**Hand-over after customer visit: folding camera drone**

The customer supplies hobby drones to a large toy manufacturer and faces price talks every year. They need a foldable quadcopter with a camera, for beginners who carry it in a rucksack. It sits at the cheap end of the range, so cost comes first. Volume is 50,000 a year.

What the toy firm has already promised:
- 320 g ready to fly, on an 11.1 V battery.
- 0.37 h (22 minutes) of hover at 48 W.
- 75 mm high at most. Folded, not counting propeller blades, within 190 x 95 mm.
- A steady 1080p picture, from straight ahead to straight down, set from the handset.
- It holds its place by itself, outdoors and indoors.
- The pilot can see from below that the battery is low.

Use:
- Dry weather, grass and hard floors.
- It must survive a 10 g landing on its four feet.
- The arms fold by hand without tools, stay open or folded, and give way in a collision.
- Children will push an open arm the wrong way: 20 N at its end must not break it.
- The battery comes out with one hand. A broken blade is changed with a small screwdriver.

It must work with:
- the existing handset, which uses 2.4 GHz for control and 5.8 GHz for video;
- the customer's Micro-USB charging cable, 5 V, whose plug has a grip of 10.6 x 8.5 mm.

Our maker moulds small plastic goods and assembles by hand. Their toolroom accepts no more than two side slides in a mould. The line solders by hand, so joints on the main board must all be reached from one side.

# The design

**What the brief comes to**

- Weight is 0.32 × 9.81 = 3.1 N, or 0.78 N per rotor.
- Energy is 48 W × 0.37 h = 17.8 Wh. At 11.1 V that is three 1,600 mAh lithium polymer cells in series.
- A 10 g landing puts 10 × 3.1 / 4 = 8 N on each foot.

**1. Arms on two levels**

The front arms are 102 mm from pivot to rotor, the rear ones 93 mm, and the pivots lie only 80 mm apart along the body. Folded in one plane, the arms would collide. Side by side, they would add an arm's width to each flank. So the front arms lie high, with their undersides 44 mm above the ground, and fold 131° rearward. The rear arms lie at 19.3 mm and fold 115° forward beneath them. The rear arms must fold first.

The low rear arms end in their own feet. The high front arms need separate legs, which also hold the aerials.

**2. Propellers and motors**

The blades reach 65 mm from the axis. The nearest corner of the rear hinge block is 78 mm away, which leaves 13 mm. Ideal hover power for four such discs is about 15 W (0.78 N at 4.9 m/s, four times). That leaves 33 W for blade drag, motor losses and electronics.

A 1406 outrunner of 27 W and 1,500 rpm/V drives each rotor directly. Hover is estimated at 8,300 rpm. At the rated 11,500 rpm thrust is (11,500/8,300)² = 1.9 times as much. Four motors at full power draw 4 × 27 / 11.1 = 9.7 A, within the 25 A battery connector.

A rigid propeller would leave a 65 mm blade on both sides of every folded motor. Separate blades on pivots swing to one side, give in a strike and can be changed singly. The rear blades pass 2.5 mm above their arms. The front motors stand 7 mm above their arms' undersides: at 7.5 mm the propeller caps would reach 75.0 mm, with nothing to spare for tolerances.

**3. Hinges that hold and yield**

A plain friction screw loosens with use, and a locking button would not yield in a crash. Instead, a spring in the arm's eye presses an acetal cam against two lobes under the hinge cap. At either stop the cam still stands 0.5 mm up its 50° ramp, so it keeps pressing the arm home.

- The spring gives 28 N. 28 N × 3.85 mm × tan 50° = 0.13 N m before friction.
- With greased friction the estimate is 0.17 to 0.21 N m, about 2 N at the motor.
- The motor's reaction is 0.017 N m, so flight doesn't move the arm.

Pin, cap and strap are one piece of PA6-GF30. Its foot stands in the frame, its strap is screwed to the body, and a 2.5 mm screw runs through the pin.

A landing on a front leg gives 8 N × 110 mm = 0.88 N m. Over the 11 mm between the eye's bearings that is 80 N. The hollow pin has 15.5 mm² of section, so it sees about 5 MPa of mean shear. Its foot bears on 1.4 mm of socket between the chamfers: at most 80 / (5.2 × 1.4) = 11 MPa, against 42 MPa at which ABS yields. A child's 20 N at a rear arm's very end, 104 mm out, puts up to 20 × 104 / 9.25 − 20 = 205 N there, or 28 MPa; on 0.8 mm of socket it would be 49.

**4. One frame carries all four arms**

Two half shells would put the front pivots in one half and the rear pivots in the other, so the rotors' alignment would depend on the seam. Here one ABS frame takes all four pin feet, the battery bay and the main board. A top shell and a belly cover close it.

**5. Wires across the hinges**

Each arm's leads cross in a braided sleeve. At the front it lies in a covered groove round the eye and rolls up in a loop in the nose. At the rear it rises through the arm's roof into the hinge block, from where the wires climb behind a film guard that keeps them off the battery. Silicone clamps in the arms take the pull.

**6. Camera: one driven axis, soft mount**

A two-axis head would steady the picture better but adds a drive, mass and cost. One micro servo covers the 90° of tilt. Even if the camera's estimated 14 g all sat at its front face, 16.5 mm from the axis, it would need 2.3 mN m; the servo is rated at 12.

The head, about 22 g, hangs from a plate on four hollow silicone balls of an estimated 0.4 N/mm each. It bounces at √(1,600/0.022)/2π = 43 Hz, against 138 Hz from the rotors, so roughly a tenth of the shake passes. The plate can't pass the floor's slot, so the head stays on if a ball tears.

**7. Battery from the tail**

Loading from below would take the belly away from the downward camera and the video module's vents. The pack slides in from the tail and meets a blade connector. Its ribbed end stands out of the tail with the latch button beneath, so one pinch frees and draws it. An off-centre rib lets it in one way up only. A well in its lid, 11 mm wide, takes the charging plug's grip.

**8. Sensing, radio and lamps**

A satellite receiver under the top shell holds position outdoors; an optical-flow camera in the belly does so indoors. The 2.4 GHz aerial sits in one front leg and the 5.8 GHz aerial in the other. Red lamps under all four arms show a low battery. They light at 25% charge; at 15% the controller is to land the drone by itself, since an empty one would fall.

**Making**

- Shells, arms, legs and battery case: ABS, injection moulded, mostly with 1.2 mm walls and about 1° of draft. Bosses take thread-forming screws, so there are no inserts.
- Blades, hubs and hinge caps: PA6-GF30, moulded, for stiffness.
- Lenses and light strip: moulded PC. Camera faceplate: moulded acrylic.
- Hinge cams and battery latch: moulded acetal, which slides well.
- Dampers and power key: pressed silicone. Clamps, lead guards and cell pad: die cut.
- Front arm covers, rear arm covers, legs and hinge caps each fit both sides, which saves tools.
- Bought: motors, servo, camera, radio modules, cells, connectors and 84 screws.

**Assembly and service**

1. Build each front arm with motor, lamp, clamp, cover and leg. Set it on the frame; add spring, cam and cap.
2. Button in the dampers and plate; hang the camera head.
3. Fit the battery plug, rear arms and lead guards.
4. Plug in the belly's modules and close the belly; fit the rear springs, cams and caps.
5. Fit the main board and solder it from above. Add receiver, nose panel, power key and top shell.
6. Weld the battery shut and slide it in. Fit the propellers last.

With the pack out, a driver reaches the top shell's rear screws through the belly. A new blade needs two screws undone. A new arm needs soldering; I accept that to save connectors.

**Check against the brief**

| Target | Verdict |
|---|---|
| 320 g | Missed: estimated 349 g. I see no cheap way to save 29 g: would the toy firm accept that, and the weight of larger cells and stronger stops on top? |
| 11.1 V | Met: 3 × 3.7 V |
| 48 W, 0.37 h | Missed: 22 minutes would use all 17.8 Wh, and landing at 15% charge leaves 0.85 × 22 = 19 minutes. It needs larger cells, of at least 1,600 / 0.85 = about 1,900 mAh, in a larger pack and bay, to keep its 22 minutes, and more at 349 g, which takes (349 / 320)^1.5 = 1.14 times the ideal hover power; the hover power and the reserve are to be tested |
| 75 mm high | Met: 74.5 mm over the front propeller caps. With the leg held to ±0.25 mm, the motor to ±0.15 and cover, arm, hub and cap to ±0.1 each, the stack varies by √(0.25² + 0.15² + 4 × 0.1²) = 0.35 mm |
| Folded 190 x 95 mm | Met: 172 x 82 mm. The folded blades stand out to about 140 mm wide |
| Tilt ahead to down | Met: 90° |
| Steady 1080p picture | 1080p met by the module; steadiness to be tested |
| Holds its place | To be tested |
| Low battery seen from below | To be tested: the lamps face down, but their brightness in daylight is unknown |
| 10 g landing | To be tested; pin and socket hold by calculation, also at 349 g: 11 × 349 / 320 = 12 MPa in the socket, against 42 |
| Arms stay and give way | To be tested |
| 20 N on an open arm | Missed by estimate: even at the motor's axis, 20 × 102 / 10.5 = 194 N on the front stop, with around 50 MPa at sharp corners against 42. The front and rear stops and the arm walls they meet need rounded corners and more section, to be worked out for 20 N at the arm's very end; this adds weight. The pins' sockets hold by calculation |
| One-hand battery | To be tested: the latch needs about 5 N, the connector's grip is unknown |
| Blade change | Met: two screws |
| Charging cable | To be tested: the plug's grip fits the well, but stops 1.3 mm short of the socket; if the plug then holds badly, the socket must sit higher. That socket, and a charger that steps 5 V up to 3 × 4.2 = 12.6 V, are still to be designed |
| Handset radio | To be tested, along with setting the tilt; we need the handset's protocols from the customer |
| Dry weather | Met; vents and motors are unsealed |
| Two slides, soldering from one side | Slides met: frame, yoke and camera housing need the most, one from either side. Wires and plug posts are soldered on the main board's top; the servo's and flow camera's sockets hang under its front edge and the power key's switch under its rear edge, so their pins must come through to the top |
| Low cost | Not costed: parts, moulds and hand assembly are to be priced for 50,000 a year before release |

Other weak spots: the centre of mass lies an estimated 9 mm aft, so the rear rotors carry about 55% of the weight. The camera's lower edge comes within 3.4 mm of the ground as it tilts, so it should look ahead on grass. Even then it clears the ground by only 24.9 − 16.1 = 8.8 mm, and longer legs would break the 75 mm: how tall may the grass be?

The model that follows still has the smaller cells and the weaker stops, it lacks the charger with its socket, and the landing at 15% charge isn't programmed yet. All four hold up its release, and so do the tests, the pricing and your answers on weight, grass and the handset's protocols.

design.py (build123d, millimetres) builds the pieces and their assembly, and ends with product, the parts list, where each made piece names the folder of its shop programs. Its other words: bodies: what moves as one, the first standing still; joins: how the copies of a body hold; joints: a tree, each at 0 in the pose drawn; stops: copies that meet at the end of a range; followers: pushed along until they touch; springs: their two ends; cables: drawn only; order: each copy with the way it comes from, and how far; show: about six seconds of the product at work; yearly: how many are made in a year; spec: the ratings, loads, sizes and flows of such a product; drives: what moves each axis; tools: tool points with their payload; balances: it walks, flies, swims or balances. Part 1 of 3:

FILE: design.py
"""Folding camera quadcopter. x to the right, y to the tail, z up."""

import math
from functools import cache

from build123d import *


# ---- Mouldings
WALL = 1.2
DRAFT = 1.0
FINE_DRAFT = 0.6  # bores, posts and the battery case
GAP = 0.2  # between pieces that move
FIT = 0.1  # between pieces that don't
FAR = 200  # reach of a trimming cut

# ---- Thread-forming screws
SCREW, SMALL_SCREW, DAMPER_SCREW, HINGE_SCREW = 1.7, 1.4, 2.0, 2.5
PILOT, PILOT_DEPTH = 0.8, 4.6  # the first as a share of the screw's diameter
BOSS_D, CLEAR_D, HEAD_ROOM_D, CUP_D = 3.8, 2.0, 3.8, 6.2
SMALL_BOSS_D, SMALL_CLEAR_D, SMALL_HEAD_ROOM_D, SMALL_CUP_D = 3.2, 1.6, 3.1, 5.2

# ---- Body: heights, and half outlines as (x, y, corner radius) from nose to tail
TOP_Z, RIM_Z, SEAM_Z, BELLY_Z = 71, 59, 32, 16.8
WAIST, TAIL = (21.2, 8), (18.4, 77)
RIM = [(0, -80.6, 60), (22.2, -77.6, 13), (35, -27, 32), (*WAIST, 20), (*TAIL, 5)]
FLANK = [(0, -77, 60), (20.4, -74.4, 12.5), (32.2, -25, 29), (20.8, 6, 18), (17.1, 75.8, 6)]
FACET = [(0, -62.3, 60), (13.7, -61.6, 7), (23.7, -18, 24), (18.6, 3, 14), (14.2, 71, 6)]
FLANK_Z, FACET_Z = 64.5, 71.2
CROWN_Y, CROWN_ACROSS_R, CROWN_ALONG_R = 0, 260, 2600
SKIN_IN, SKIN_DOWN = 1.05, 0.8  # the top shell's inside lies this far within and below its outside
STRIP_W, STRIP_Y, STRIP_SEAT_Z, STRIP_FLANGE = 5, (1, 56.5), 68.8, 1.6
CHIN_LEAN, HULL_LEAN = 2, -2
NOSE_Z, STEP_Y = 46.8, (-56, -48)  # the nose floor steps down to the hinge seats
BULKHEAD_Y, CHEST = -18, (17, -27)
SEAT_X, SEAT_Y, SEAT_Z, SEAT_FLOOR_T = 31.8, -31.5, 37.6, 1.5
BLOCK_X, BLOCK_Y, BLOCK_Z, BLOCK_WALL = 39.4, (43, 68), 42.3, 1.4
PANEL_Y, PANEL_WALL, PANEL_TAB_Y = -66.5, 1.5, -62
RIB_PITCH, RIB_GROOVE = 2.2, (0.6, 0.35)
RING_X, RING_Y, RING_Z, RING_D, RING_LIP, RING_BORE, WINDOW_D = 18, -81.3, 53.5, 10.6, (10, 1.2), 7.9, 6.5
SHELL_SCREWS, SHELL_SEAT_Z = [(20, -43), (12, 70.5)], 60.8
BELLY_SCREWS, BELLY_TAB = [(13, -21), (24.5, 65)], (6, 2.4, 1)  # width, thickness and socket depth of the rear tabs
VENTS, VENT_PITCH, VENT = 10, 3.4, (15, 1.5)  # belly vents
BELLY_LEAN, BELLY_CHAMFER, RAIL_X = 3, 2.5, 14.7
KEY, KEY_Z, KEY_FLANGE_Y, KEY_WEB = (6, 5), 61.7, 72, (5.2, 7.2)  # power key at the tail

# ---- Arms, each drawn along x from its pivot, with its underside on z = 0
FRONT_PIVOT, FRONT_MOTOR, FRONT_Z = (28, -25.5), (103, -94), 44
REAR_PIVOT, REAR_MOTOR, REAR_Z = (28.4, 54), (112.5, 94), 19.3
ARM_W, ARM_H, ARM_CHAMFER, RELIEF = 11.6, 12.5, 1.3, 0.3
POD_D, POD_PLATE, FRONT_POD_Z, REAR_POD_Z = 21, 1.5, 7, -1.3
FRONT_SLEEVE, REAR_SLEEVE = (71, 87.5), (13.6, 26.7)
FRONT_PANEL = [(15.5, -3.3), (69, -3.3), (72, -4.1), (72, 3.4), (22, 3.4), (21, 4.1), (11, 4.1)]
REAR_PANEL = [(26, -2.6), (66.5, -2.6), (78, 4.1), (64, 4.1), (63, 3.4), (26, 3.4)]
POST_X, POST_Z, POST_BULGE = 78.5, -12.9, 2
FOOT_X, FOOT_RISE = (-4.6, 3.2), 8.5  # the rear foot's sole from the motor axis, and its outer slope
COVER_SCREW_X, POD_SCREW_Y, COVER_PAD = (23, 62), 6.2, 2.2
LAMP_X, LAMP_Z, LAMP_BOARD, LAMP_PITCH, LAMP_WIRE_X, LAMP_LENS = 45, 6.5, (26, 7.4, 0.8), 20, -6, (16, 4.2)
MOTOR_WIRE_R = 7.6
ROOT_WALL, ROOT_END, ROOT_RIB = 2.8, 20, 2.4  # the walls thicken toward the eye
FRONT_ROOT_RIB, REAR_ROOT_RIB = 10.2, 11.2  # x of the cross rib behind the stop
STOP_RIB = [(9.3, -5), (12.3, -5), (12.3, 1.6), (9.3, 1.6, 1.7)]  # backs the front arm's wall at its stop; the leads pass round it
CLAMP_X, CLAMP_T, CLAMP_GROOVE = 26.5, 3, (3.5, 3.6, 1.7)  # the grooves' y, z and width
LEG = [(0, 5.8, 10.2, 9.4), (38.5, 3.9, 12, 11.2), (FRONT_Z, 3.7, 9.4, 11)]  # z, inner and outer radius, width
LEG_R, LEG_PANEL_Z, LEG_PANEL_W = 0.9, (2.5, 36), 6.4
LEG_SCREWS, AERIAL_HOLE, AERIAL_HOLE_D, AERIAL, AERIAL_Z = [(6.4, 3.4), (6.4, -3.4)], (6.5, 0), 3.2, (4.4, 30, 0.6), 19  # the hole passes a U.FL plug, 2.7 over its corners

# ---- Arm hinge: the eye turns on a bolted pin, whose foot stands in the frame and whose cap is strapped to the body.
# A spring in the eye presses a keyed, greased cam against two lobes under the cap. Heights are from the eye's bearing face
EYE_D, EYE_BORE, EYE_FLOOR = 13.2, 10, 1.7
PIN_D, PIN_BORE, PIN_DEPTH, PIN_HUB_D, THRUST_R, HINGE_RIB = 5.2, 2.7, 2, 8, 5.4, 1.7
CAP_D, CAP_T, CAP_SPIGOT, HINGE_HEAD_D, HINGE_HEAD_Z, HINGE_SCREW_L = 12.2, 1.6, 1.2, 5.2, 13.6, 20
STRAP_L, STRAP_W, STRAP_Z, PEG_D, PEG_H, FRONT_STRAP, REAR_STRAP = 14.2, 7.2, (15, 17.5), 4.4, 1.5, 131, 195  # the last two: which way the straps point
CAM_D, CAM_BORE, CAM_T, CAM_SKIRT, CAM_KEY, CAM_KEY_ANGLES = 9.85, 5.65, 1.2, (8, 3.4), (1.6, 4.15), (60, 120, 240, 300)  # skirt: bore, length; key: width, inner radius
DETENT_H, DETENT_R, DETENT_RAMP, TOOTH_ARC = 1.4, 3.85, 50, 30  # the ramp's slope holds at that mean radius
CAM_LIFT = 0.5  # at either stop the cam stands this far up its ramp, so that it presses the arm against the stop
HINGE_SPRING = dict(wire=0.9, outer=7.8, active_coils=2.5, free_length=10.2)  # 28 N at the stop and 36 N on the crest: greased, the arm leaves its stop at 0.17 to 0.21 N m
FRONT_STOP, REAR_STOP = (9, 12, 9, 6), (6, 12.5, 2.4)  # from and to along the open arm, then length and height, or depth
STOP_CORE, STOP_CORE_D = (33.3, 65.2), 2.6  # the rear stop is cored out, against sink
STOP_PAD = [(-6, -12), (3, -17), (12, -17), (12, -6), (8.6, -6), (6.6, -4.7), (-6, -3)]  # doubles the floor from the front stop round to the seat
SEAT_RIBS = (135, 205)  # under the front pin
DEEP_RIBS, SHALLOW_RIBS, STOP_TIE = (92, 140, 180), (0, -45, -90, -135), (58, 3.2)  # round the rear pin; the leads sweep under the shallow ones, the wide one ties the stop

# ---- Ways of the arms' leads, which cross each hinge in a braided sleeve
FRONT_LEAD_D, REAR_LEAD_D, LEAD_R, LEAD_Z = 2.6, 2.4, 8, 3.6  # the sleeves, and where they lie from the pivot and in the arm
SHROUD_R, SHROUD_Z, SHROUD_END, GROOVE_R = 10.35, (1.1, 5.9), -128, 9.4  # a covered groove takes the front leads round the eye, inside the stop
GRIP_X, GRIP_Y, GRIP_T = 19.2, (-41, -35.8), 1.3  # two fins in the nose grip the front sleeve behind its loop
WIRE_EXIT, WIRE_HOLE_D, WINDOW_Y = (LEAD_R, -0.6), 2.7, 47.2  # the rear leads' hole stays inside the block's walls; a window in the hull grips their sleeve
GUARD_X, GUARD_Y, GUARD_T, RISER_X, RISER_Y = 17.3, (27, 55), 0.5, 17.9, (30, 45.5)  # a guard shuts them off from the pack, up to their slot in the deck

# ---- 1406 outrunner, from its mounting face
CAN_Z, CAN_CHAMFER, CAN_LINE_Z, CAN_SEAT_Z, BASE_H, NOTCH = (3.7, 15.3), 1.1, 11.6, 14.4, 3.3, (5, 2.2)
STATOR_D, STATOR_Z, SLOTS, POLES, SHAFT_D = 14, (4.7, 10.7), 9, 12, 2
MOTOR_PCD, MOTOR_SCREW, MOTOR_BEARING = 12, 2, (5, 2.5)  # M2 on a 12 mm circle, 2 x 5 x 2.5 bearings

# ---- Propeller
PIVOT_R, BLADE_SCREW, SLEEVE_D = 6.75, 1.6, 3.7
HUB_DISC_D, HUB_DISC_T, HUB_PLATE_Z, HUB_H, HUB_CAP_T = 18.4, 1.1, 2.4, 6.6, 2.5
HUB_OUTLINE = [(0, -5.6, 8), (11, -3.4, 3.6), (11, 3.4, 3.6), (0, 5.6, 8), (-11, 3.4, 3.6), (-11, -3.4, 3.6)]
HUB_WEB, HUB_COLUMN_D = (1.1, 8.4), 4.2
ROOT_W, ROOT_L, ROOT_H = 8, 12.5, 4
# From the pivot: station, leading edge (y, z), trailing edge (y, z), thickness. At its lowest the trailing edge is level with the root's underside, to clear the rear arms
BLADE = [(2.5, 3, 2.4, -3, 1.5, 1.6), (6.5, 5, 2.9, -3.9, 1.1, 1.6), (10.5, 6.5, 3.6, -6.6, 0.2, 1.6), (14.5, 6.7, 4.4, -8.2, 0, 1.5), (18.5, 6.4, 4.8, -8.3, 0.1, 1.45),
         (54.5, 2.9, 4.6, -5.8, 2.4, 1.05), (58.5, 2.4, 4.7, -5.2, 2.9, 1)]
BLADE_STEP, BLADE_TIP_R = 4, 2.4
BLADE_EDGE, BLADE_CAMBER = 0.6, 0.045
BLADE_FOLD = (-114, 108)  # the root meets the hub's web
FRONT_ROTOR_TURN, REAR_ROTOR_TURN = 53, 108.5

# ---- Camera, drawn about its tilt axis with the lens along z and y up
TILT_Y, TILT_Z, TILT_RANGE = -67, 24.9, 90
CAMERA_W, CAMERA_H, CAMERA_BACK, CAMERA_SEAM, CAMERA_FACE, CAMERA_CHAMFER = 36.6, 32.2, -11, 13.5, 16.5, 2.1
CAMERA_FACET, CAMERA_R = 3.6, 2
CAMERA_PAD, FACEPLATE, FACEPLATE_R, LENS_D = (22.4, 0.9, 8.4), (31, 26.2, 1), 7.6, 9.8
BEZEL_SCREWS, MODULE_SCREW_X, MODULE_Z, MODULE_BOARD = [(10.4, 8), (-10.4, -8)], 6.9, 6.6, (17.4, 11, 1)
SERVO_X, SERVO_Y, SERVO_T = (-2, 12.6), (-12, 4.2), 8
SPLINE_D, SPLINE_ROOT_D, SPLINE_TEETH, SPLINE_PLAY = 3.6, 3.1, 15, 0.03  # the micro servo's 15-tooth output spline
CHEEK_X, CHEEK_R, NECK_W, YOKE_CAP_X, YOKE_CAP_R, TRUNNION_D = (19.2, 22, 23.1), 11.5, 15, 26.6, 9, 5.9
CHEEK_BEVEL, YOKE_CAP_EDGE_R = 0.6, 1.2
BRIDGE_Z, BRIDGE_T, BRIDGE_FRONT, CAP_SCREW_Y = 20.1, 1.8, -4.4, -5.7
# The head hangs from a plate that stands on four hollow balls of 30 Shore A silicone, 0.4 N/mm each. It bounces at about 43 Hz; the rotors turn at 135 Hz and more
DAMPER_X, DAMPER_Y, DAMPER_PITCH = 13, -66, 10.4
DAMPER_D, DAMPER_H, DAMPER_WALL, DAMPER_NECK, DAMPER_FLANGE = 8.6, 6, 0.55, 4.6, (6.2, 1)
PILLAR_X, PILLAR_D, HEAD_PLAY = 5.5, 4.6, 1.2  # the pillar floats in a slot of the nose floor, which stops it in a knock
CAMERA_WIRE_HOLE, CAMERA_WIRE_SLOT = (-20, TILT_Y + 0.6), (3.6, 6.2, 0.6)  # passes the camera's plug, JST SHR-04V-S, 5 x 2.8

# ---- Battery, 3S 1600 mAh
PACK_W, PACK_Y, PACK_Z = 33, (-4, 86), (27.2, 57.5)
CELL, CELL_Y, CELL_TAB, TAB_X = (29, 62, 8.3), 37.5, (5, 6.2, 0.2), 10.4  # the thickness counts the tape under each cell
CELL_PAD = (24, 56, 3)  # soft foam fills the room that the cells swell into, 11% of their height
DIRECTOR = (0.6, 0.3)  # width and height of the lid's energy director
PACK_BOARD, PACK_BOARD_Y, PACK_BOARD_Z, USB_X, TAB_SLOT = (29, 26.2, 1), 2.5, 42.1, 0, (5.6, 0.6)
USB_WELL = (5.5, 4.4, 0.7)  # half width, reach behind the socket, depth
PLUG, PLUG_Z, PLUG_SCREW_X, PLUG_BLADE, PLUG_PITCH, PLUG_POST_D = (14, 6, 7), 44, 10.5, (0.8, 5, 4), 6, 1.6
PACK_NOSE, MOUTH_CHAMFER, GUIDE_Y, GUIDE_RAMP = 1.5, 0.6, (1, 56), 4  # lead-ins of the pack, the bay's mouth and its guide ribs
PACK_KEY_X, PACK_KEY = 12.2, (1.2, 2)  # a rib off the centre lets the pack in one way up only
GRIP_RIBS, GRIP_RIB = (79.4, 81.3, 83.2), (1.1, 0.6)
LATCH_W, LATCH_Y, LATCH_H, LATCH_BITE, LATCH_PLAY, LATCH_TRAVEL = 9, (71.9, 84.3), 10, 1.7, 0.6, 2.6
THUMB_W, THUMB_Y, THUMB_OUT, BOLT_Y, LATCH_PEG_D = 6.4, (78.6, 83.4), 3, (LATCH_Y[0], 75.3), 2.9
LATCH_SPRING = dict(wire=0.45, outer=4, active_coils=20, free_length=37)  # 4.1 N at rest, 4.8 N as the bolt clears

# ---- Boards and modules
MAIN_BOARD, MAIN_BOARD_Y, MAIN_BOARD_Z, MAIN_SCREWS = (31, 97, 1), 17.5, 62, [(12, -27), (12, 62)]
GPS_Y, GPS_Z, GPS_BOARD, GPS_SCREW_X = -47.5, 60, (29, 22, 1), 12
MODULE_SEAT_Z, VIDEO_Y, VIDEO_BOARD, VIDEO_SCREWS = 22.2, 33, (24, 46, 1), [(9, 20), (-9, -20)]
FLOW_Y, FLOW_BOARD, FLOW_SCREW_X, FLOW_LENS_D = -9, (20, 12, 1), 7.5, 6
MODULE_SOCKET, VIDEO_SOCKET_X = (6, 4.2, 2.9), {"camera": -3.6, "video": 3, "aerial": 9.2}  # JST SH, four ways; the aerial's is a U.FL
FLOOR_SLOT_Y = -22  # the belly's leads come up through the nose floor
MOTOR_PADS, LAMP_PADS, AERIAL_SOCKET = [(13.5, -11), (13.5, 34)], [(13.5, -21), (13.5, 43.5)], (3.6, -2.2)  # on top of the main board, front and rear
PHASE_PITCH, LAMP_PAD_PITCH = 2.4, 1.6
SOCKET_X = {"satellite": 4, "video": -5, "servo": -5, "flow": 4}  # along its front edge, the first two on top


def tan(degrees):
    return math.tan(math.radians(degrees))


def bearing(a, b):
    return math.degrees(math.atan2(b[1] - a[1], b[0] - a[0]))


def polar(r, degrees, about=(0, 0)):
    return about[0] + r * math.cos(math.radians(degrees)), about[1] + r * math.sin(math.radians(degrees))


FRONT_L, FRONT_ANGLE = math.dist(FRONT_PIVOT, FRONT_MOTOR), bearing(FRONT_PIVOT, FRONT_MOTOR)
REAR_L, REAR_ANGLE = math.dist(REAR_PIVOT, REAR_MOTOR), bearing(REAR_PIVOT, REAR_MOTOR)
FRONT_FOLDED, REAR_FOLDED = 88.5, -90  # both lie along the body
DECK_Z = RIM_Z - WALL
SEAT_FLOOR_Z = FRONT_Z - GAP
SEAT_ROOF_Z = SEAT_FLOOR_Z - SEAT_FLOOR_T
HULL_FLARE = (RIM_Z - SEAM_Z) * tan(-HULL_LEAN)
FRONT_SWING, REAR_SWING = FRONT_FOLDED - FRONT_ANGLE, REAR_FOLDED - REAR_ANGLE
FRONT_TEETH, REAR_TEETH = FRONT_STRAP - FRONT_SWING / 2, REAR_STRAP - REAR_SWING / 2  # where the cam's teeth point with the arm open; the lobes lie along the strap
FRONT_PEG, REAR_PEG = polar(STRAP_L, FRONT_STRAP, FRONT_PIVOT), polar(STRAP_L, REAR_STRAP, REAR_PIVOT)
CAP_Z = ARM_H + GAP
RAMP_TURN = math.degrees(1 / DETENT_R / tan(DETENT_RAMP))  # degrees to a millimetre of rise
CAM_Z = CAP_Z - CAP_SPIGOT - DETENT_H - CAM_LIFT
HINGE_SPRING_L = CAM_Z - CAM_T - EYE_FLOOR
DAMPER_Z = NOSE_Z + WALL
PLATE_Z = DAMPER_Z + DAMPER_H
PACK_FLOOR, LID_Z = PACK_Z[0] + WALL, PACK_Z[1] - WALL
LATCH_SEAT_Z = PACK_FLOOR + WALL
LATCH_SPRING_L = LID_Z - LATCH_SEAT_Z
PLUG_Y = PACK_Y[0] - PLUG[1] / 2
PLUG_EAR_Z = PLUG_Z + PLUG[2] / 2
CUT, COMMON = Mode.SUBTRACT, Mode.INTERSECT
SIDES = (1, -1)  # right and left as seen from the front


# ================================================================ Sketches and features
def outline(corners, inset=0.0):
    """A polygon of (x, y) or (x, y, radius), anticlockwise, with its sides moved in by inset."""
    points = [Vector(c[0], c[1]) for c in corners]
    runs = []
    for k, corner in enumerate(corners):
        a, b = (points[k] - points[k - 1]).normalized(), (points[(k + 1) % len(points)] - points[k]).normalized()
        turn = math.atan2(a.cross(b).Z, a.dot(b))
        inward = Vector(-(a + b).Y, (a + b).X).normalized()
        p = points[k] + inward * (inset / math.cos(turn / 2))
        if len(corner) == 2:
            runs.append([p])
            continue
        r = max(corner[2] - inset * math.copysign(1, turn), 0.1)
        reach, sag = r * math.tan(abs(turn) / 2), r * (1 / math.cos(turn / 2) - 1)
        runs.append([p - a * reach, p + inward * math.copysign(sag, turn), p + b * reach])
    edges = []
    for before, run in zip(runs[-1:] + runs, runs):
        edges.append(Edge.make_line(before[-1], run[0]))
        if len(run) == 3:
            edges.append(Edge.make_three_point_arc(*run))
    return Face(Wire(edges))


def whole(half):
    """A half outline and its mirror image across x = 0."""
    return [*half, *((-c[0], *c[1:]) for c in reversed(half) if c[0])]


def pairs(points):
    return [(side * x, y) for x, y in points for side in (1, -1)]


def span(x0, x1, y0, y1, r=None):
    return [(*p, r) if r else p for p in ((x0, y0), (x1, y0), (x1, y1), (x0, y1))]


def rect(w, h, r=None, at=(0, 0)):
    return span(at[0] - w / 2, at[0] + w / 2, at[1] - h / 2, at[1] + h / 2, r)


def stack(corners, levels, on=Plane.XY, mode=Mode.ADD):
    """A ruled loft of one outline through (height, inset) levels."""
    return loft([on.offset(z) * outline(corners, inset) for z, inset in levels], ruled=True, mode=mode)


def prism(corners, z0, z1, lean=DRAFT, inset=0.0, on=Plane.XY, mode=Mode.ADD):
    """An outline at z0, drawn to z1 with its sides leaning in."""
    if not lean:
        return extrude(on.offset(z0) * outline(corners, inset), amount=z1 - z0, dir=on.z_dir, mode=mode)
    return stack(corners, [(z0, inset), (z1, inset + abs(z1 - z0) * tan(lean))], on, mode)


def posts(points, d, z0, z1, lean=DRAFT, on=Plane.XY, mode=Mode.ADD):
    """Round posts or holes, d across at z0 and leaning in toward z1."""
    r, h = d / 2, abs(z1 - z0)
    planes = [Plane(on.from_local_coords((*p, z0)), on.x_dir, on.z_dir * (z1 - z0)) for p in points]
    solids = [Solid.make_cone(r, r - h * tan(lean), h, p) if lean else Solid.make_cylinder(r, h, p) for p in planes]
    return add(solids, mode=mode)


def holes(points, d, z0, z1, on=Plane.XY):
    return posts(points, d, z0, z1, 0, on, CUT)


def bosses(points, z0, z1, depth=PILOT_DEPTH, screw=SCREW, d=BOSS_D, on=Plane.XY):
    """Screw bosses from z0 out to z1, d across at the tip, with pilot holes and their lead-in."""
    way = math.copysign(1, z0 - z1)
    posts(points, d, z1, z0, -FINE_DRAFT, on)
    holes(points, screw * PILOT, z1, z1 + way * depth, on)
    posts(points, screw, z1, z1 + way * 0.3, 35, on, CUT)


def turned(profile, mode=Mode.ADD):
    return revolve(Plane.XZ * Face(Wire.make_polygon(profile)), Axis.Z, mode=mode)


def profile_x(corners, reach=FAR, mode=Mode.ADD):
    """A side view (y, z), drawn to both sides along x."""
    return prism(corners, -reach, reach, 0, on=Plane.YZ, mode=mode)


def profile_y(corners, reach=FAR, mode=Mode.ADD):
    """A front view (x, z), drawn to both sides along y."""
    return prism(corners, -reach, reach, 0, on=Plane.XZ, mode=mode)


def both_sides(solid, mode=Mode.ADD):
    add([solid, solid.mirror(Plane.YZ)], mode=mode)


ORIGIN = [(0, 0)]
FRONT_PLANE = Plane((*FRONT_PIVOT, FRONT_Z)).rotated((0, 0, FRONT_ANGLE))
REAR_PLANE = Plane((*REAR_PIVOT, REAR_Z)).rotated((0, 0, REAR_ANGLE))


# ================================================================ Top shell
def crown(drop=0.0):
    """All that lies under the gently domed top."""
    z = TOP_Z - drop
    with BuildPart() as dome:
        with BuildSketch(Plane.XZ.offset(-CROWN_Y)):
            with BuildLine():
                edge_z = z - 45**2 / (2 * CROWN_ACROSS_R)
                ThreePointArc((-45, edge_z), (0, z), (45, edge_z))
                Polyline((45, edge_z), (45, SEAM_Z), (-45, SEAM_Z), (-45, edge_z))
            make_face()
        axis = Axis((0, CROWN_Y, TOP_Z - CROWN_ALONG_R), (1, 0, 0))
        revolve(axis=axis, revolution_arc=5)
    return dome.part.rotate(axis, -2.5)


@cache
def canopy(share=0.0):
    """The top shell's outside (share 0), its inside (1), or a skin between them."""
    with BuildPart() as skin:
        loft([Plane.XY.offset(z - share * SKIN_DOWN) * outline(whole(half), share * SKIN_IN) for half, z in ((RIM, RIM_Z), (FLANK, FLANK_Z), (FACET, FACET_Z))])
        add(crown(share * WALL), mode=COMMON)
    return skin.part


STRIP = span(-STRIP_W / 2, STRIP_W / 2, *STRIP_Y, 1.3)
KEY_NOTCH = span(-KEY[0] / 2 - GAP, KEY[0] / 2 + GAP, KEY_FLANGE_Y + 1, TAIL[1] + 2)
KEY_TOP = KEY_Z + KEY[1] / 2 + GAP


def make_top_shell():
    with BuildPart() as fittings:
        bosses(pairs(SHELL_SCREWS), TOP_Z, SHELL_SEAT_Z, 7.8)
        prism(STRIP, TOP_Z, STRIP_SEAT_Z, inset=-STRIP_FLANGE)
    with BuildPart() as shell:
        add(canopy())
        add(canopy(1) - fittings.part, mode=CUT)
        prism(STRIP, STRIP_SEAT_Z - 1, TOP_Z + 1, -DRAFT, -FIT, mode=CUT)
        prism(KEY_NOTCH, RIM_Z - 1, KEY_TOP, mode=CUT)
    return shell.part


def make_light_strip():
    with BuildPart() as strip:
        prism(STRIP, STRIP_SEAT_Z, TOP_Z + 1)
        add(crown(-0.15), mode=COMMON)
        prism(STRIP, STRIP_SEAT_Z, STRIP_SEAT_Z - 1, inset=-STRIP_FLANGE + GAP)
        prism(STRIP, STRIP_SEAT_Z - 1, STRIP_SEAT_Z + 0.4, 5, 1.1, mode=CUT)
    return strip.part


def make_power_key():
    """Silicone key, drawn with z toward the tail. Its web bends and its stem works the board's switch"""
    with BuildPart() as key:
        prism(span(-KEY_WEB[1], KEY_WEB[1], RIM_Z - KEY_Z, 3.4, 0.8), 0, 1, 0)
        prism(rect(*KEY, 1.2), 1, TAIL[1] - KEY_FLANGE_Y + 0.3)
        prism(span(-2, 2, -2.2, 0.1, 0.6), 0, MAIN_BOARD_Y + MAIN_BOARD[1] / 2 + 0.7 - KEY_FLANGE_Y)  # stops just short of the board's edge
    return key.part


# ================================================================ Frame
def floor_line(lift=0.0):
    """Side view of all that lies under the nose floor's lower face, raised by lift."""
    low, slide = SEAT_FLOOR_Z if lift else SEAT_ROOF_Z, lift / 4
    return [(-FAR, 0), (FAR, 0), (FAR, low), (STEP_Y[1] + slide, low), (STEP_Y[0] + slide, NOSE_Z + lift), (-FAR, NOSE_Z + lift)]


def chin(inset=0.0, top=RIM_Z, mode=Mode.ADD):
    """The nose's side walls: the rim's outline, leaning in toward the floor."""
    return prism(whole(RIM), top, SEAT_Z, CHIN_LEAN, inset - (top - RIM_Z) * tan(CHIN_LEAN), mode=mode)


@cache
def nose_room():
    """The open tray in the nose, with the notches for the nose panel and the front arms."""
    with BuildPart() as notch:
        face = -ARM_W / 2  # the open arm's leading face stops on this end of the wall and its buttress
        prism([(-EYE_D / 2 - 0.5, face), (40, face), (40, 30), (-EYE_D / 2 - 0.5, 30)], -GAP, RIM_Z - FRONT_Z + 1, -DRAFT, on=FRONT_PLANE)
    with BuildPart() as room:
        chin(WALL + FIT, RIM_Z + 1)
        profile_x([(-FAR, NOSE_Z), (PANEL_Y - FIT, NOSE_Z), (PANEL_Y + GAP, RIM_Z + 1), (-FAR, RIM_Z + 1)])
        both_sides(notch.part)
        profile_x(floor_line(WALL), mode=CUT)
        profile_x(span(BULKHEAD_Y + 0.6, FAR, 0, FAR), mode=CUT)
        prism(span(-WAIST[0] + GAP, WAIST[0] - GAP, BULKHEAD_Y + 0.55, 0), RIM_Z + 2, SEAM_Z, HULL_LEAN, mode=CUT)
    return room.part


BAY_Y = BULKHEAD_Y + 1.7
HULL = [(WAIST[0], BAY_Y - WALL), WAIST, (*TAIL, 5)]
CHEST_LINE = [(*CHEST, 2), (WAIST[0] + HULL_FLARE, BULKHEAD_Y)]
BLOCK = span(WAIST[0] - 2.5, BLOCK_X, *BLOCK_Y, 1.6)
BLOCK_ROOM = span(WAIST[0] + FIT, BLOCK_X - BLOCK_WALL, BLOCK_Y[0] + BLOCK_WALL, BLOCK_Y[1] - BLOCK_WALL, 0.6)
SEAT = span(-SEAT_X, SEAT_X, SEAT_Y, BULKHEAD_Y + 0.6, 2)


@cache
def bay_room():
    """The battery bay, open below and at the tail, with the chest and the rear blocks' hollows"""
    with BuildPart() as block_room:
        prism(BLOCK_ROOM, SEAM_Z - 1, BLOCK_Z - WALL)
        prism(span(PACK_W / 2, WAIST[0] + 2, WINDOW_Y - (REAR_LEAD_D + FIT) / 2, WINDOW_Y + (REAR_LEAD_D + FIT) / 2), SEAM_Z - 1, BLOCK_Z - 2.6)
    with BuildPart() as room:
        prism(whole(HULL), DECK_Z, SEAM_Z - 1, HULL_LEAN, WALL)
        prism(span(-PACK_W / 2 - 0.3, PACK_W / 2 + 0.3, TAIL[1] - 9, TAIL[1] + 4), DECK_Z, SEAM_Z - 1, -DRAFT)
        profile_x([(TAIL[1] - 1.5, DECK_Z), (TAIL[1] + 1, DECK_Z), (TAIL[1] + 1, DECK_Z + MOUTH_CHAMFER), (TAIL[1], DECK_Z + MOUTH_CHAMFER)], PACK_W / 2 + 0.3)
        prism(whole([(CHEST[0] - 0.7, CHEST[1] + WALL, 1), (WAIST[0] - 0.7, BULKHEAD_Y), (WAIST[0] - 0.7, BAY_Y + 2)]), SEAM_Z - 1, SEAT_ROOF_Z)
        both_sides(block_room.part)
    return room.part


@cache
def arm_recess():
    """The hollow under the shoulder in which the folded front arm lies"""
    foot = WAIST[0] + (RIM_Z - SEAM_Z + 1) * tan(-HULL_LEAN)
    with BuildPart() as recess:
        corners = [(foot, SEAM_Z - 1), (60, SEAM_Z - 1), (60, DECK_Z + 0.4), (WAIST[0] + FIT / 2, DECK_Z - FIT)]
        prism(corners, -BULKHEAD_Y - 0.6, -WAIST[1] - 10, 0, on=Plane.XZ)
    return recess.part


def pin_seat(on):
    """Socket for the hinge pin's foot, and the pilot for its screw"""
    with BuildPart() as seat:
        posts(ORIGIN, PIN_D + FIT, -PIN_DEPTH, 1, -FINE_DRAFT, on)
        posts(ORIGIN, PIN_D + 0.7, 0, -0.3, 45, on)
        posts(ORIGIN, HINGE_SCREW * PILOT + FIT, -PIN_DEPTH, HINGE_HEAD_Z - HINGE_SCREW_L - 1, FINE_DRAFT, on)
    return seat.part


def strap_pegs(points, face, way):
    """Pegs for the hinge caps' straps, standing on a face of the body, with the pilots for their screws"""
    bosses(points, face - way * GAP, face + way * PEG_H, d=PEG_D)


def spoke(centre, angle, r, z0, z1, w=HINGE_RIB):
    prism(span(0, r, -w / 2, w / 2), z0, z1, FINE_DRAFT, on=Plane((*centre, 0)).rotated((0, 0, angle)))


def front_seat():
    """Half of the ribbed beam under the nose floor that joins the two front hinges."""
    top = SEAT_FLOOR_Z - WALL / 2
    with BuildPart() as ribs:
        posts([FRONT_PIVOT], PIN_HUB_D, top, SEAT_Z)
        for angle in SEAT_RIBS:
            spoke(FRONT_PIVOT, angle, 2 * EYE_D, top, SEAT_Z)
    with BuildPart() as hollow:
        prism(span(-FAR, SEAT_X - HINGE_RIB, SEAT_Y + 2, BULKHEAD_Y - WALL, 0.8), SEAT_Z, SEAT_ROOF_Z)
        add(ribs.part, mode=CUT)
    with BuildPart() as seat:
        prism(SEAT, SEAT_Z, top, -DRAFT)
        add(hollow.part, mode=CUT)
        prism(span(-FAR, 0, -FAR, FAR), 0, FAR, 0, mode=CUT)
    return seat.part


def front_hinge():
    """Thrust face, the buttress on which the open arm stops, the pad on which it lies folded, and the fins that grip its leads"""
    x0, x1, length, height = FRONT_STOP
    pad_z = ARM_H - 3
    pad_x = FRONT_PIVOT[0] - ARM_W / 2 + (pad_z - 1.5) * tan(DRAFT) - (FRONT_PIVOT[1] + 3) / tan(FRONT_FOLDED)
    with BuildPart() as hinge:
        prism(STOP_PAD, -GAP - FIT, 0.9, on=FRONT_PLANE)
        holes([FRONT_PIVOT], EYE_D + 1, SEAT_FLOOR_Z - WALL, FRONT_Z + 1)
        posts([FRONT_PIVOT], EYE_D - 1, SEAT_FLOOR_Z - GAP, FRONT_Z, 0)
        prism(span(x0, x1, -ARM_W / 2 - length, -ARM_W / 2), -GAP - FIT, height, on=FRONT_PLANE)
        chin(FIT, mode=COMMON)
        for side in SIDES:
            x = GRIP_X + side * (FRONT_LEAD_D - FIT + GRIP_T) / 2
            prism(span(x - GRIP_T / 2, x + GRIP_T / 2, *GRIP_Y), SHELL_SEAT_Z + 0.4, SEAT_FLOOR_Z - GAP, -FINE_DRAFT)
        prism(rect(6, 3, 0.8, (0, FRONT_Z + pad_z)), WAIST[0] - GAP, pad_x, 0, on=Plane.YZ)
    return hinge.part


def rear_hinge():
    """The pin's hub hangs in a star of ribs, whose ends are the eye's thrust face; a lug under the block's corner stops the open arm"""
    root, face = BLOCK_Z - WALL / 2, REAR_Z + ARM_H
    x0, x1, depth = REAR_STOP
    with BuildPart() as walls:
        prism(BLOCK, SEAM_Z, root, inset=0.3)
        prism(span(0, WAIST[0] - 0.6, 0, FAR), SEAM_Z, root, 0, mode=CUT)
    with BuildPart() as lug:
        prism(BLOCK, SEAM_Z, root, inset=0.3)
        prism(BLOCK, SEAM_Z, face - depth, inset=0.3)
        prism(span(x0, x1, ARM_W / 2 - (root - REAR_Z) * tan(DRAFT), ARM_W + 3), root - REAR_Z, ARM_H - depth, on=REAR_PLANE, mode=COMMON)
    with BuildPart() as hinge:
        for angle in DEEP_RIBS + SHALLOW_RIBS:
            spoke(REAR_PIVOT, angle, 2 * EYE_D, root, SEAM_Z if angle in DEEP_RIBS else root - 2.8)
        spoke(REAR_PIVOT, STOP_TIE[0], EYE_D - 1, root, SEAM_Z, STOP_TIE[1])
        add(walls.part, mode=COMMON)
        for angle in DEEP_RIBS + SHALLOW_RIBS:
            spoke(REAR_PIVOT, angle, THRUST_R, root, face)
        spoke(REAR_PIVOT, STOP_TIE[0], THRUST_R, root, face, STOP_TIE[1])
        posts([REAR_PIVOT], PIN_HUB_D, face, root, -FINE_DRAFT)
        add(lug.part)
    return hinge.part


def bay_ribs():
    """Ramped guides for the pack, the seats of the lead guard and the block under the front strap's peg"""
    x, wall = PACK_W / 2 + GAP, WAIST[0] + 2
    with BuildPart() as ribs:
        for y, low in zip(GUIDE_Y, (PLUG_Z, SEAM_Z)):
            prism([(x, y - 0.9), (wall, y - 0.9), (wall, y + GUIDE_RAMP), (x + 1.8, y + GUIDE_RAMP), (x, y + 0.5)], DECK_Z + GAP, low, FINE_DRAFT)
        for y0, y1 in ((GUARD_Y[0], GUARD_Y[0] + 2), (GUARD_Y[1] - 2, GUIDE_Y[1])):
            prism(span(GUARD_X, wall, y0, y1), DECK_Z, SEAM_Z, FINE_DRAFT)
        prism(span(FRONT_PEG[0] - BOSS_D / 2, wall, BAY_Y - 2, FRONT_PEG[1] + BOSS_D / 2), DECK_Z + GAP, RIM_Z + PEG_H - PILOT_DEPTH - 1, FINE_DRAFT)
        prism(whole(HULL), DECK_Z + GAP, SEAM_Z, HULL_LEAN, WALL / 2, mode=COMMON)
    return ribs.part


REAR_HINGE = Plane((*REAR_PIVOT, REAR_Z + ARM_H), REAR_PLANE.x_dir, (0, 0, -1))
DAMPER_SPOTS = pairs([(DAMPER_X, DAMPER_Y + side * DAMPER_PITCH / 2) for side in SIDES])
GUARD_FACE = Plane((GUARD_X, sum(GUARD_Y) / 2, DECK_Z), (0, -1, 0), (-1, 0, -tan(FINE_DRAFT)))  # y runs up the seats
GUARD = span((GUARD_Y[0] - GUARD_Y[1]) / 2 + GAP, (GUARD_Y[1] - GUARD_Y[0]) / 2 - GAP, SEAM_Z - DECK_Z + GAP, -GAP, 1)


def make_frame():
    with BuildPart() as nose:
        chin()
        profile_x(floor_line(), mode=CUT)
        profile_x(span(BULKHEAD_Y + 0.6, FAR, 0, FAR), mode=CUT)
    with BuildPart() as block:
        prism(BLOCK, SEAM_Z, BLOCK_Z)
        fillet(block.edges().group_by(Axis.Z)[-1], 0.7)
    with BuildPart() as side:  # hinges, ribs and guides of one side
        add([front_hinge(), rear_hinge(), bay_ribs()])
        prism(span(BELLY_SCREWS[1][0] - 1.5, REAR_PIVOT[0] + 4, BELLY_SCREWS[1][1] - 0.4, BLOCK_Y[1] - WALL / 2), BLOCK_Z - WALL / 2, SEAM_Z, FINE_DRAFT)
        prism(span(PLUG_SCREW_X - 0.8, PLUG_SCREW_X + 0.8, BAY_Y - 0.5, PLUG_Y - 1.2), DECK_Z + GAP, PLUG_EAR_Z, FINE_DRAFT)  # takes the push of the pack
        prism(span(22, 25, PANEL_TAB_Y + 0.1, PANEL_TAB_Y + 1.6), NOSE_Z + WALL / 2, RIM_Z - 1, FINE_DRAFT)
    with BuildPart() as frame:
        # Hull round the battery, with the shoulders' overhang, the nose tray and the hinge housings
        prism(whole(RIM), RIM_Z, SEAM_Z, HULL_LEAN)
        profile_x(span(-FAR, BULKHEAD_Y + 0.6, 0, FAR), mode=CUT)
        both_sides(arm_recess(), CUT)
        add(nose.part)
        prism(whole([*CHEST_LINE, (CHEST_LINE[1][0], BULKHEAD_Y + 0.6)]), SEAM_Z, SEAT_FLOOR_Z - WALL / 2, -DRAFT)
        both_sides(block.part)
        both_sides(front_seat())
        add([nose_room(), bay_room()], mode=CUT)
        both_sides(side.part)
        both_sides(pin_seat(FRONT_PLANE), CUT)
        both_sides(pin_seat(REAR_HINGE), CUT)
        posts(pairs([STOP_CORE]), STOP_CORE_D, SEAM_Z - REAR_STOP[2] - 1, BLOCK_Z - WALL, FINE_DRAFT, mode=CUT)
        strap_pegs(pairs([FRONT_PEG]), RIM_Z, 1)
        # Cups for the top shell's screws
        for point, base in zip(SHELL_SCREWS, (SEAT_FLOOR_Z, RIM_Z)):
            posts(pairs([point]), CUP_D, SHELL_SEAT_Z + 0.6, base - GAP, -DRAFT)
            posts(pairs([point]), HEAD_ROOM_D, SHELL_SEAT_Z - WALL, base - SEAT_FLOOR_T - GAP, -DRAFT, mode=CUT)
        holes(pairs(SHELL_SCREWS), BOSS_D + GAP, SHELL_SEAT_Z, SHELL_SEAT_Z + 1)
        holes(pairs(SHELL_SCREWS), CLEAR_D, RIM_Z, SHELL_SEAT_Z)
        # Bosses for boards, battery plug and belly cover, and the power key's slots
        bosses(pairs(MAIN_SCREWS[:1]), SEAT_FLOOR_Z - GAP, MAIN_BOARD_Z)
        bosses(pairs(MAIN_SCREWS[1:]), RIM_Z - GAP, MAIN_BOARD_Z)
        bosses(pairs([(GPS_SCREW_X, GPS_Y)]), SEAT_FLOOR_Z - GAP, GPS_Z)
        bosses(pairs([(PLUG_SCREW_X, PLUG_Y)]), DECK_Z + GAP, PLUG_EAR_Z)
        bosses(pairs(BELLY_SCREWS[:1]), SEAT_FLOOR_Z - WALL / 2, SEAM_Z, 5.4)
        bosses(pairs(BELLY_SCREWS[1:]), BLOCK_Z - WALL / 2, SEAM_Z - BELLY_TAB[2], 5.4)
        posts(pairs([(MAIN_BOARD[0] / 2 - 1, MAIN_BOARD_Y)]), 2, RIM_Z - GAP, MAIN_BOARD_Z)
        for spot in pairs([(KEY_WEB[0] + 1.2, KEY_FLANGE_Y + y) for y in (-0.6, 1.6)]):
            prism(rect(2.4, WALL, None, spot), RIM_Z - GAP, RIM_Z + 4.4, FINE_DRAFT)
        # Dampers, wire ways and air inlets
        holes(DAMPER_SPOTS, DAMPER_NECK, NOSE_Z - 1, NOSE_Z + WALL + 1)
        prism(rect(2 * PILLAR_X + PILLAR_D, PILLAR_D, 2, (0, DAMPER_Y)), NOSE_Z - 1, NOSE_Z + WALL + 1, 0, -HEAD_PLAY, mode=CUT)
        prism(rect(*CAMERA_WIRE_SLOT, CAMERA_WIRE_HOLE), NOSE_Z - 1, NOSE_Z + WALL + 1, 0, mode=CUT)
        prism(rect(12, 4.6, 1.5, (0, FLOOR_SLOT_Y)), SEAT_ROOF_Z - 1, SEAT_FLOOR_Z + 1, 0, mode=CUT)
        prism(rect(11, 4, 1.5, (0, PLUG_Y)), DECK_Z - 1, RIM_Z + 1, 0, mode=CUT)
        for side in SIDES:
            prism(span(side * RISER_X - 0.55, side * RISER_X + 0.55, *RISER_Y, 0.4), DECK_Z - 1, RIM_Z + 1, 0, mode=CUT)
        for k in range(-2, 3):
            prism(rect(VENT[1], 11, 0.6, (k * VENT_PITCH, -38)), SEAT_ROOF_Z - 1, SEAT_FLOOR_Z + 1, 0, mode=CUT)
    return frame.part


def make_lead_guard():
    """Taped to its seats in the battery bay, it makes a duct for a rear arm's leads"""
    with BuildPart() as guard:
        prism(GUARD, 0, GUARD_T, 0)
    return guard.part


def make_nose_panel():
    low, high, middle = NOSE_Z + WALL, RIM_Z - FIT, (NOSE_Z + WALL + RIM_Z) / 2
    rings, slope = pairs([(RING_X, RING_Z)]), (PANEL_Y - RING_Y + 2) * tan(FINE_DRAFT)
    with BuildPart() as grooves:
        for k in range(4):
            z = middle + (k - 1.5) * RIB_PITCH
            prism(span(-RING_X, RING_X, -FAR, 0), z - RIB_GROOVE[0] / 2, z + RIB_GROOVE[0] / 2, 0)
        chin(RIB_GROOVE[1], mode=CUT)
    with BuildPart() as tubes:
        posts(rings, RING_D, -RING_Y - RING_LIP[1], -PANEL_Y, -FINE_DRAFT, Plane.XZ)
        posts(rings, RING_LIP[0], -RING_Y, -RING_Y - RING_LIP[1], -FINE_DRAFT, Plane.XZ)
        chamfer(tubes.edges().filter_by(GeomType.CIRCLE).group_by(Axis.Y)[0], 0.25)
        posts(rings, RING_BORE, -RING_Y, -RING_Y - 2, DRAFT, Plane.XZ, CUT)
        posts(rings, WINDOW_D, -RING_Y, -PANEL_Y, DRAFT, Plane.XZ, CUT)
        chin(PANEL_WALL / 2, RIM_Z + 1, CUT)
    with BuildPart() as tabs:  # they lie inside the frame's walls
        chin(WALL + GAP)
        chin(2 * WALL + GAP, RIM_Z + 1, CUT)
        profile_x([(RING_Y, low + 0.8), (PANEL_TAB_Y, low + 1.2), (PANEL_TAB_Y, high - 1.2), (RING_Y, high - 0.8)], mode=COMMON)
        prism(whole([(20.7, RING_Y), (21.1, PANEL_TAB_Y)]), low, high, 0, mode=CUT)
    with BuildPart() as panel:
        chin(0, RIM_Z + 1)
        chin(PANEL_WALL, RIM_Z + 2, CUT)
        profile_x([(RING_Y - 2, low + slope), (PANEL_Y - GAP, low), (PANEL_Y - GAP, high), (RING_Y - 2, high - slope)], mode=COMMON)
        add(grooves.part, mode=CUT)
        add([tubes.part, tabs.part])
    return panel.part


def make_nose_window():
    r = RING_BORE / 2 - FIT
    with BuildPart() as window:
        turned([(0, 0), (r, 0), (r, 1), (WINDOW_D / 2, 1), (WINDOW_D / 2 - GAP, 1.8), (0, 1.8)])
    return window.part


# ================================================================ Belly cover
BELLY_LINE = whole([*CHEST_LINE, (WAIST[0] + HULL_FLARE, WAIST[1]), (TAIL[0] + HULL_FLARE, TAIL[1] + HULL_FLARE, 5 + HULL_FLARE)])
VIDEO_SPOTS = [(x, VIDEO_Y + y) for x, y in VIDEO_SCREWS]
FLOW_SPOTS = pairs([(FLOW_SCREW_X, FLOW_Y)])


@cache
def belly_room():
    knee = (SEAM_Z - BELLY_Z - BELLY_CHAMFER) * tan(BELLY_LEAN)
    with BuildPart() as room:
        stack(BELLY_LINE, [(SEAM_Z, WALL), (BELLY_Z + BELLY_CHAMFER + 0.5, knee + WALL), (BELLY_Z + WALL, knee + BELLY_CHAMFER + 0.5)])
        prism(span(-PACK_W / 2 - GAP, PACK_W / 2 + GAP, TAIL[1] - 9, TAIL[1] + 4), PACK_Z[0], SEAM_Z, -DRAFT)
        profile_x([(TAIL[1], PACK_Z[0]), (TAIL[1] + 2 * MOUTH_CHAMFER, PACK_Z[0] - 2 * MOUTH_CHAMFER), (TAIL[1] + 2 * MOUTH_CHAMFER, PACK_Z[0])], PACK_W / 2 + GAP)
        notch = whole([(PACK_KEY[0] / 2 + 0.5, TAIL[1] - 3), (PACK_KEY[0] / 2 + 0.5, TAIL[1] - 0.3), (PACK_KEY[0] / 2 + 2, TAIL[1] + 1.2)])
        prism([(PACK_KEY_X + x, y) for x, y in notch], PACK_Z[0] - PACK_KEY[1] - 0.4, SEAM_Z, -DRAFT)
        posts(pairs(BELLY_SCREWS[1:]), BOSS_D + FIT, SEAM_Z - BELLY_TAB[2], SEAM_Z, -DRAFT)
    return room.part


def make_belly_cover():
    knee, floor = (SEAM_Z - BELLY_Z - BELLY_CHAMFER) * tan(BELLY_LEAN), BELLY_Z + WALL
    (tab_x, tab_y), (tab_w, tab_t, _) = BELLY_SCREWS[1], BELLY_TAB
    with BuildPart() as ribs:  # the pack's rails, and the cross rib that takes the rear straps' pull to the tabs
        for x in (RAIL_X, -RAIL_X):
            prism(span(x - 0.6, x + 0.6, PACK_Y[0] + 2, FAR), floor - GAP, PACK_Z[0], FINE_DRAFT)
            prism(rect(2 * 5, WALL, None, (x + math.copysign(5, x), tab_y)), floor - GAP, PACK_Z[0] - GAP, FINE_DRAFT)
        prism(rect(2 * RAIL_X, WALL, None, (0, tab_y)), floor - GAP, PACK_Z[0] - PACK_KEY[1] - 1, FINE_DRAFT)
        posts(pairs([REAR_PEG]), BOSS_D, BELLY_Z - PEG_H + PILOT_DEPTH + 1, floor - GAP, -DRAFT)
        stack(BELLY_LINE, [(SEAM_Z, WALL / 2), (BELLY_Z + BELLY_CHAMFER, knee + WALL / 2), (BELLY_Z + WALL / 2, knee + BELLY_CHAMFER)], mode=COMMON)
    with BuildPart() as side:
        prism(span(TAIL[0] - 2, tab_x + tab_w / 2, tab_y - tab_w / 2, tab_y + tab_w / 2, 1.5), SEAM_Z, SEAM_Z - tab_t)
        stop = REAR_PIVOT[0] - ARM_W / 2 + (SEAM_Z - REAR_Z) * tan(DRAFT)  # the folded rear arm lies against this pad
        prism(span(WAIST[0], stop, -4, 0), SEAM_Z, SEAM_Z - 6)
    with BuildPart() as belly:
        stack(BELLY_LINE, [(SEAM_Z, 0), (BELLY_Z + BELLY_CHAMFER, knee), (BELLY_Z, knee + BELLY_CHAMFER)])
        both_sides(side.part)
        add(belly_room(), mode=CUT)
        add(ribs.part)
        strap_pegs(pairs([REAR_PEG]), BELLY_Z, -1)
        prism(span(-LATCH_W / 2, LATCH_W / 2, BOLT_Y[1] + LATCH_PLAY, TAIL[1]), BELLY_Z + BELLY_CHAMFER - 0.5, PACK_Z[0], FINE_DRAFT)
        posts(pairs(BELLY_SCREWS[:1]), CUP_D, SEAM_Z, floor - GAP, -FINE_DRAFT)
        posts(pairs(BELLY_SCREWS[:1]), HEAD_ROOM_D, SEAM_Z - WALL, BELLY_Z - 1, -FINE_DRAFT, mode=CUT)
        holes(pairs(BELLY_SCREWS), CLEAR_D, SEAM_Z, SEAM_Z - tab_t)
        holes(pairs(SHELL_SCREWS[1:]), HEAD_ROOM_D, BELLY_Z, floor + 1)  # with the pack out, a driver reaches the top shell's screws
        bosses(VIDEO_SPOTS + FLOW_SPOTS, floor - GAP, MODULE_SEAT_Z, 4.5)
        posts([(0, FLOW_Y)], FLOW_LENS_D + 0.6, floor + FIT, BELLY_Z - FIT, -35, mode=CUT)
        for k in range(VENTS):
            prism(rect(*VENT, 0.6, (0, VIDEO_Y + (k - (VENTS - 1) / 2) * VENT_PITCH)), BELLY_Z - 1, floor + 1, 0, mode=CUT)
    return belly.part


# ================================================================ Arms
def beam(x0, x1, inset=0.0, low=0.0, mode=Mode.ADD):
    """The arm's chamfered section from x0 to x1, reaching down to low."""
    half = lambda z: ARM_W / 2 - inset - z * tan(DRAFT)
    top, bevel = ARM_H - inset, ARM_CHAMFER - 0.6 * inset
    return prism(whole([(half(low), low), (half(top - bevel), top - bevel), (half(top) - bevel, top)]), x0, x1, 0, on=Plane.YZ, mode=mode)


def pod(length, top, low, inset=0.0, mode=Mode.ADD):
    return posts([(length, 0)], POD_D - GAP - 2 * inset, top, low, -DRAFT, mode=mode)


def motor_room(length, z, grow=0.0):
    """The arm ends in a hollow face that stands off the motor."""
    posts([(length, 0)], POD_D + 0.8 + 2 * grow, z, ARM_H + 1, -DRAFT, mode=CUT)


@cache
def arm_room(length, pod_z, low, inset=WALL):
    """Wire channel and the pod's hollow, open below"""
    with BuildPart() as room:
        beam(0, length, inset, low)
        posts(ORIGIN, EYE_D, -1, ARM_H, -DRAFT, mode=CUT)
        motor_room(length, pod_z - POD_PLATE - 0.01, WALL - FIT)
        pod(length, pod_z - POD_PLATE, low, inset)
    return room.part

def cam_keys(z0, z1, lean, reach=0.0, turn=0.0):
    """Takes out the ribs in the eye, or their notches in the cam."""
    width, r = CAM_KEY
    for angle in CAM_KEY_ANGLES:
        prism(span(r - reach, EYE_BORE, -width / 2, width / 2), z0, z1, lean, on=Plane.XY.rotated((0, 0, turn + angle)), mode=CUT)


def eye_pocket(face, way, teeth):
    """Pin bore, and the spring's pocket with the ribs that key the cam, from the eye's bearing face"""
    floor = face + way * EYE_FLOOR
    with BuildPart() as pocket:
        posts(ORIGIN, EYE_BORE, floor, face + way * (ARM_H + 1), -FINE_DRAFT)
        cam_keys(floor, face + way * (CAM_Z + FIT), FINE_DRAFT, turn=teeth)
        posts(ORIGIN, PIN_D + GAP + FIT / 2, floor, face - way, 0)
        posts(ORIGIN, PIN_D + 0.8, floor, floor - way * 0.3, 45)
    add(pocket.part, mode=CUT)


def root_walls(low):
    """Thickens both side walls from the roof down to low, tapering out along the arm"""
    outer, inner = ARM_W / 2 - 0.8, ARM_W / 2 - ROOT_WALL
    for side in SIDES:
        gusset = [(3.5, side * inner), (ROOT_END - 8, side * inner), (ROOT_END, side * outer), (3.5, side * outer)]
        prism(gusset[::side], ARM_H - WALL + GAP, low)


def root_rib(x, low):
    prism(rect(ROOT_RIB, ARM_W - 1.6, None, (x, 0)), ARM_H - WALL + GAP, low, FINE_DRAFT)


def motor_spots(length):
    r = MOTOR_PCD / 2 * math.sqrt(0.5)
    return [(length + a * r, b * r) for a in (1, -1) for b in (1, -1)]


def cover_spots(length):
    return [(x, 0) for x in COVER_SCREW_X], [(length, POD_SCREW_Y), (length, -POD_SCREW_Y)]


def arm_fittings(length, pod_z, pod_cover_z, lead_x):
    """Bosses for cover and lamp, the motor's holes and the wire ways"""
    roof, (in_beam, in_pod) = ARM_H - WALL / 2, cover_spots(length)
    bosses(in_beam, roof, COVER_PAD)
    posts(in_beam, SCREW * PILOT - FIT, COVER_PAD + PILOT_DEPTH, ARM_H - WALL, mode=CUT)  # cored on to the roof, against sink
    bosses(in_pod, pod_z - POD_PLATE / 2, pod_cover_z + COVER_PAD, 4)
    bosses([(LAMP_X - LAMP_PITCH / 2, 0)], roof, LAMP_Z, 4.8)
    posts([(LAMP_X + LAMP_PITCH / 2, 0)], 3.2, LAMP_Z, roof, -DRAFT)
    posts([(LAMP_X + LAMP_PITCH / 2, 0)], 1.8, LAMP_Z, LAMP_Z - 1.4)
    plate = (pod_z - POD_PLATE - FIT, pod_z + FIT)
    holes(motor_spots(length), MOTOR_SCREW + GAP, *plate)
    holes([(length, 0)], 5, *plate)
    holes([(length + lead_x, 0)], 2.8, *plate)


SHROUD = [polar(2 * SHROUD_R, SHROUD_END), (2 * SHROUD_R, -2 * SHROUD_R), (2 * SHROUD_R, -3), polar(3 * math.sqrt(2), SHROUD_END)]
GROOVE_TOP = LEAD_Z + FRONT_LEAD_D / 2


def lead_groove():
    """The front arm's leads leave its channel here and lie round its eye, under the shroud"""
    with BuildPart() as groove:
        posts(ORIGIN, 2 * GROOVE_R, -1, GROOVE_TOP)
        posts(ORIGIN, 2 * SHROUD_R + GAP, -1, SHROUD_Z[0])
        prism(SHROUD, -1, GROOVE_TOP, 0, mode=COMMON)
        posts(ORIGIN, EYE_D, -1, ARM_H, -DRAFT, mode=CUT)
    return groove.part


@cache
def make_front_arm_right():
    with BuildPart() as barrel:
        pod(FRONT_L, FRONT_POD_Z, 0)
        fillet(barrel.edges().filter_by(GeomType.CIRCLE).sort_by(Axis.Z)[-1], 0.6)
    with BuildPart() as shroud:
        posts(ORIGIN, 2 * SHROUD_R, 0, SHROUD_Z[1])
        prism(SHROUD, 0, SHROUD_Z[1], mode=COMMON)
    with BuildPart() as arm:
        beam(0, FRONT_L)
        beam(*FRONT_SLEEVE, -RELIEF)
        prism(FRONT_PANEL, ARM_H - GAP, ARM_H + RELIEF, 0)
        motor_room(FRONT_L, FRONT_POD_Z - 0.7)
        posts(ORIGIN, EYE_D, 0, ARM_H)
        add([barrel.part, shroud.part])
        add(arm_room(FRONT_L, FRONT_POD_Z, -1), mode=CUT)
        root_walls(GROOVE_TOP + GAP)
        root_rib(FRONT_ROOT_RIB, GROOVE_TOP + GAP)
        prism(STOP_RIB, ARM_H - WALL + GAP, WALL, FINE_DRAFT)
        for y in (3.9, -3.9):  # the cover's thick end bears on these when the leg is knocked
            prism(rect(1.9, 2.6, None, (FRONT_L - MOTOR_WIRE_R - GAP, y)), FRONT_POD_Z - POD_PLATE / 2, COVER_PAD + FIT)
        eye_pocket(0, 1, FRONT_TEETH - FRONT_ANGLE)
        arm_fittings(FRONT_L, FRONT_POD_Z, 0, -MOTOR_WIRE_R)
        add(lead_groove(), mode=CUT)
    return arm.part


def make_front_arm_left():
    return mirror(make_front_arm_right(), Plane.XZ)


@cache
def under_rear_arm():
    """All that lies below the rear arm: the beam's edge, the post, the arch, the sole and its outer slope."""
    sole, arch = -REAR_Z, REAR_Z + POST_Z
    x0, x1 = (REAR_L + x for x in FOOT_X)
    with BuildPart() as under:
        profile_y([(-FAR, -FAR), (FAR, -FAR), (FAR, sole + FOOT_RISE + 1), (REAR_L + POD_D / 2 + 1, sole + FOOT_RISE + 1), (x1, sole, 1), (x0, sole),
                   (x0 - 0.5, POST_Z, arch - 0.3), (POST_X + 0.3, POST_Z), (POST_X, 0), (-FAR, 0)])
    return under.part


@cache
def make_rear_arm_right():
    low = -REAR_Z - 1
    with BuildPart() as barrel:
        pod(REAR_L, REAR_POD_Z, low)
        fillet(barrel.edges().filter_by(GeomType.CIRCLE).sort_by(Axis.Z)[-1], 0.6)
    with BuildPart() as arm:
        beam(0, REAR_L, low=low)
        beam(*REAR_SLEEVE, -RELIEF)
        prism(REAR_PANEL, ARM_H - GAP, ARM_H + RELIEF, 0)
        motor_room(REAR_L, REAR_POD_Z - 0.7)
        posts(ORIGIN, EYE_D, 0, ARM_H)
        prism(span(0, REAR_SLEEVE[0] - GAP, 0, ARM_W / 2), 0, ARM_H)  # square shoulder for the stop
        add(barrel.part)
        add([under_rear_arm(), arm_room(REAR_L, REAR_POD_Z, low - 1)], mode=CUT)
        root_walls(ARM_H / 2)
        root_rib(REAR_ROOT_RIB, ARM_H / 2 + 0.8)
        eye_pocket(ARM_H, -1, REAR_TEETH - REAR_ANGLE)
        arm_fittings(REAR_L, REAR_POD_Z, POST_Z, MOTOR_WIRE_R)
        holes([WIRE_EXIT], WIRE_HOLE_D, ARM_H - 2, ARM_H + 1)  # the leads rise into the hinge block
        posts([WIRE_EXIT], WIRE_HOLE_D + 0.5, ARM_H, ARM_H - 0.5, 30, mode=CUT)
    return arm.part


def make_rear_arm_left():
    return mirror(make_rear_arm_right(), Plane.XZ)


def cover_fittings(length, pod_cover_z):
    """Counterbored screw pads and the lamp's window"""
    for spots, z in zip(cover_spots(length), (0, pod_cover_z)):
        posts(spots, CUP_D - 0.6, z + WALL / 2, z + COVER_PAD)
        holes(spots, HEAD_ROOM_D - GAP, z - 1, z + 1)
        holes(spots, CLEAR_D, z, z + COVER_PAD)
    prism(rect(*LAMP_LENS, 1.8, (LAMP_X, 0)), -1, WALL + 1, 0, -FIT, mode=CUT)
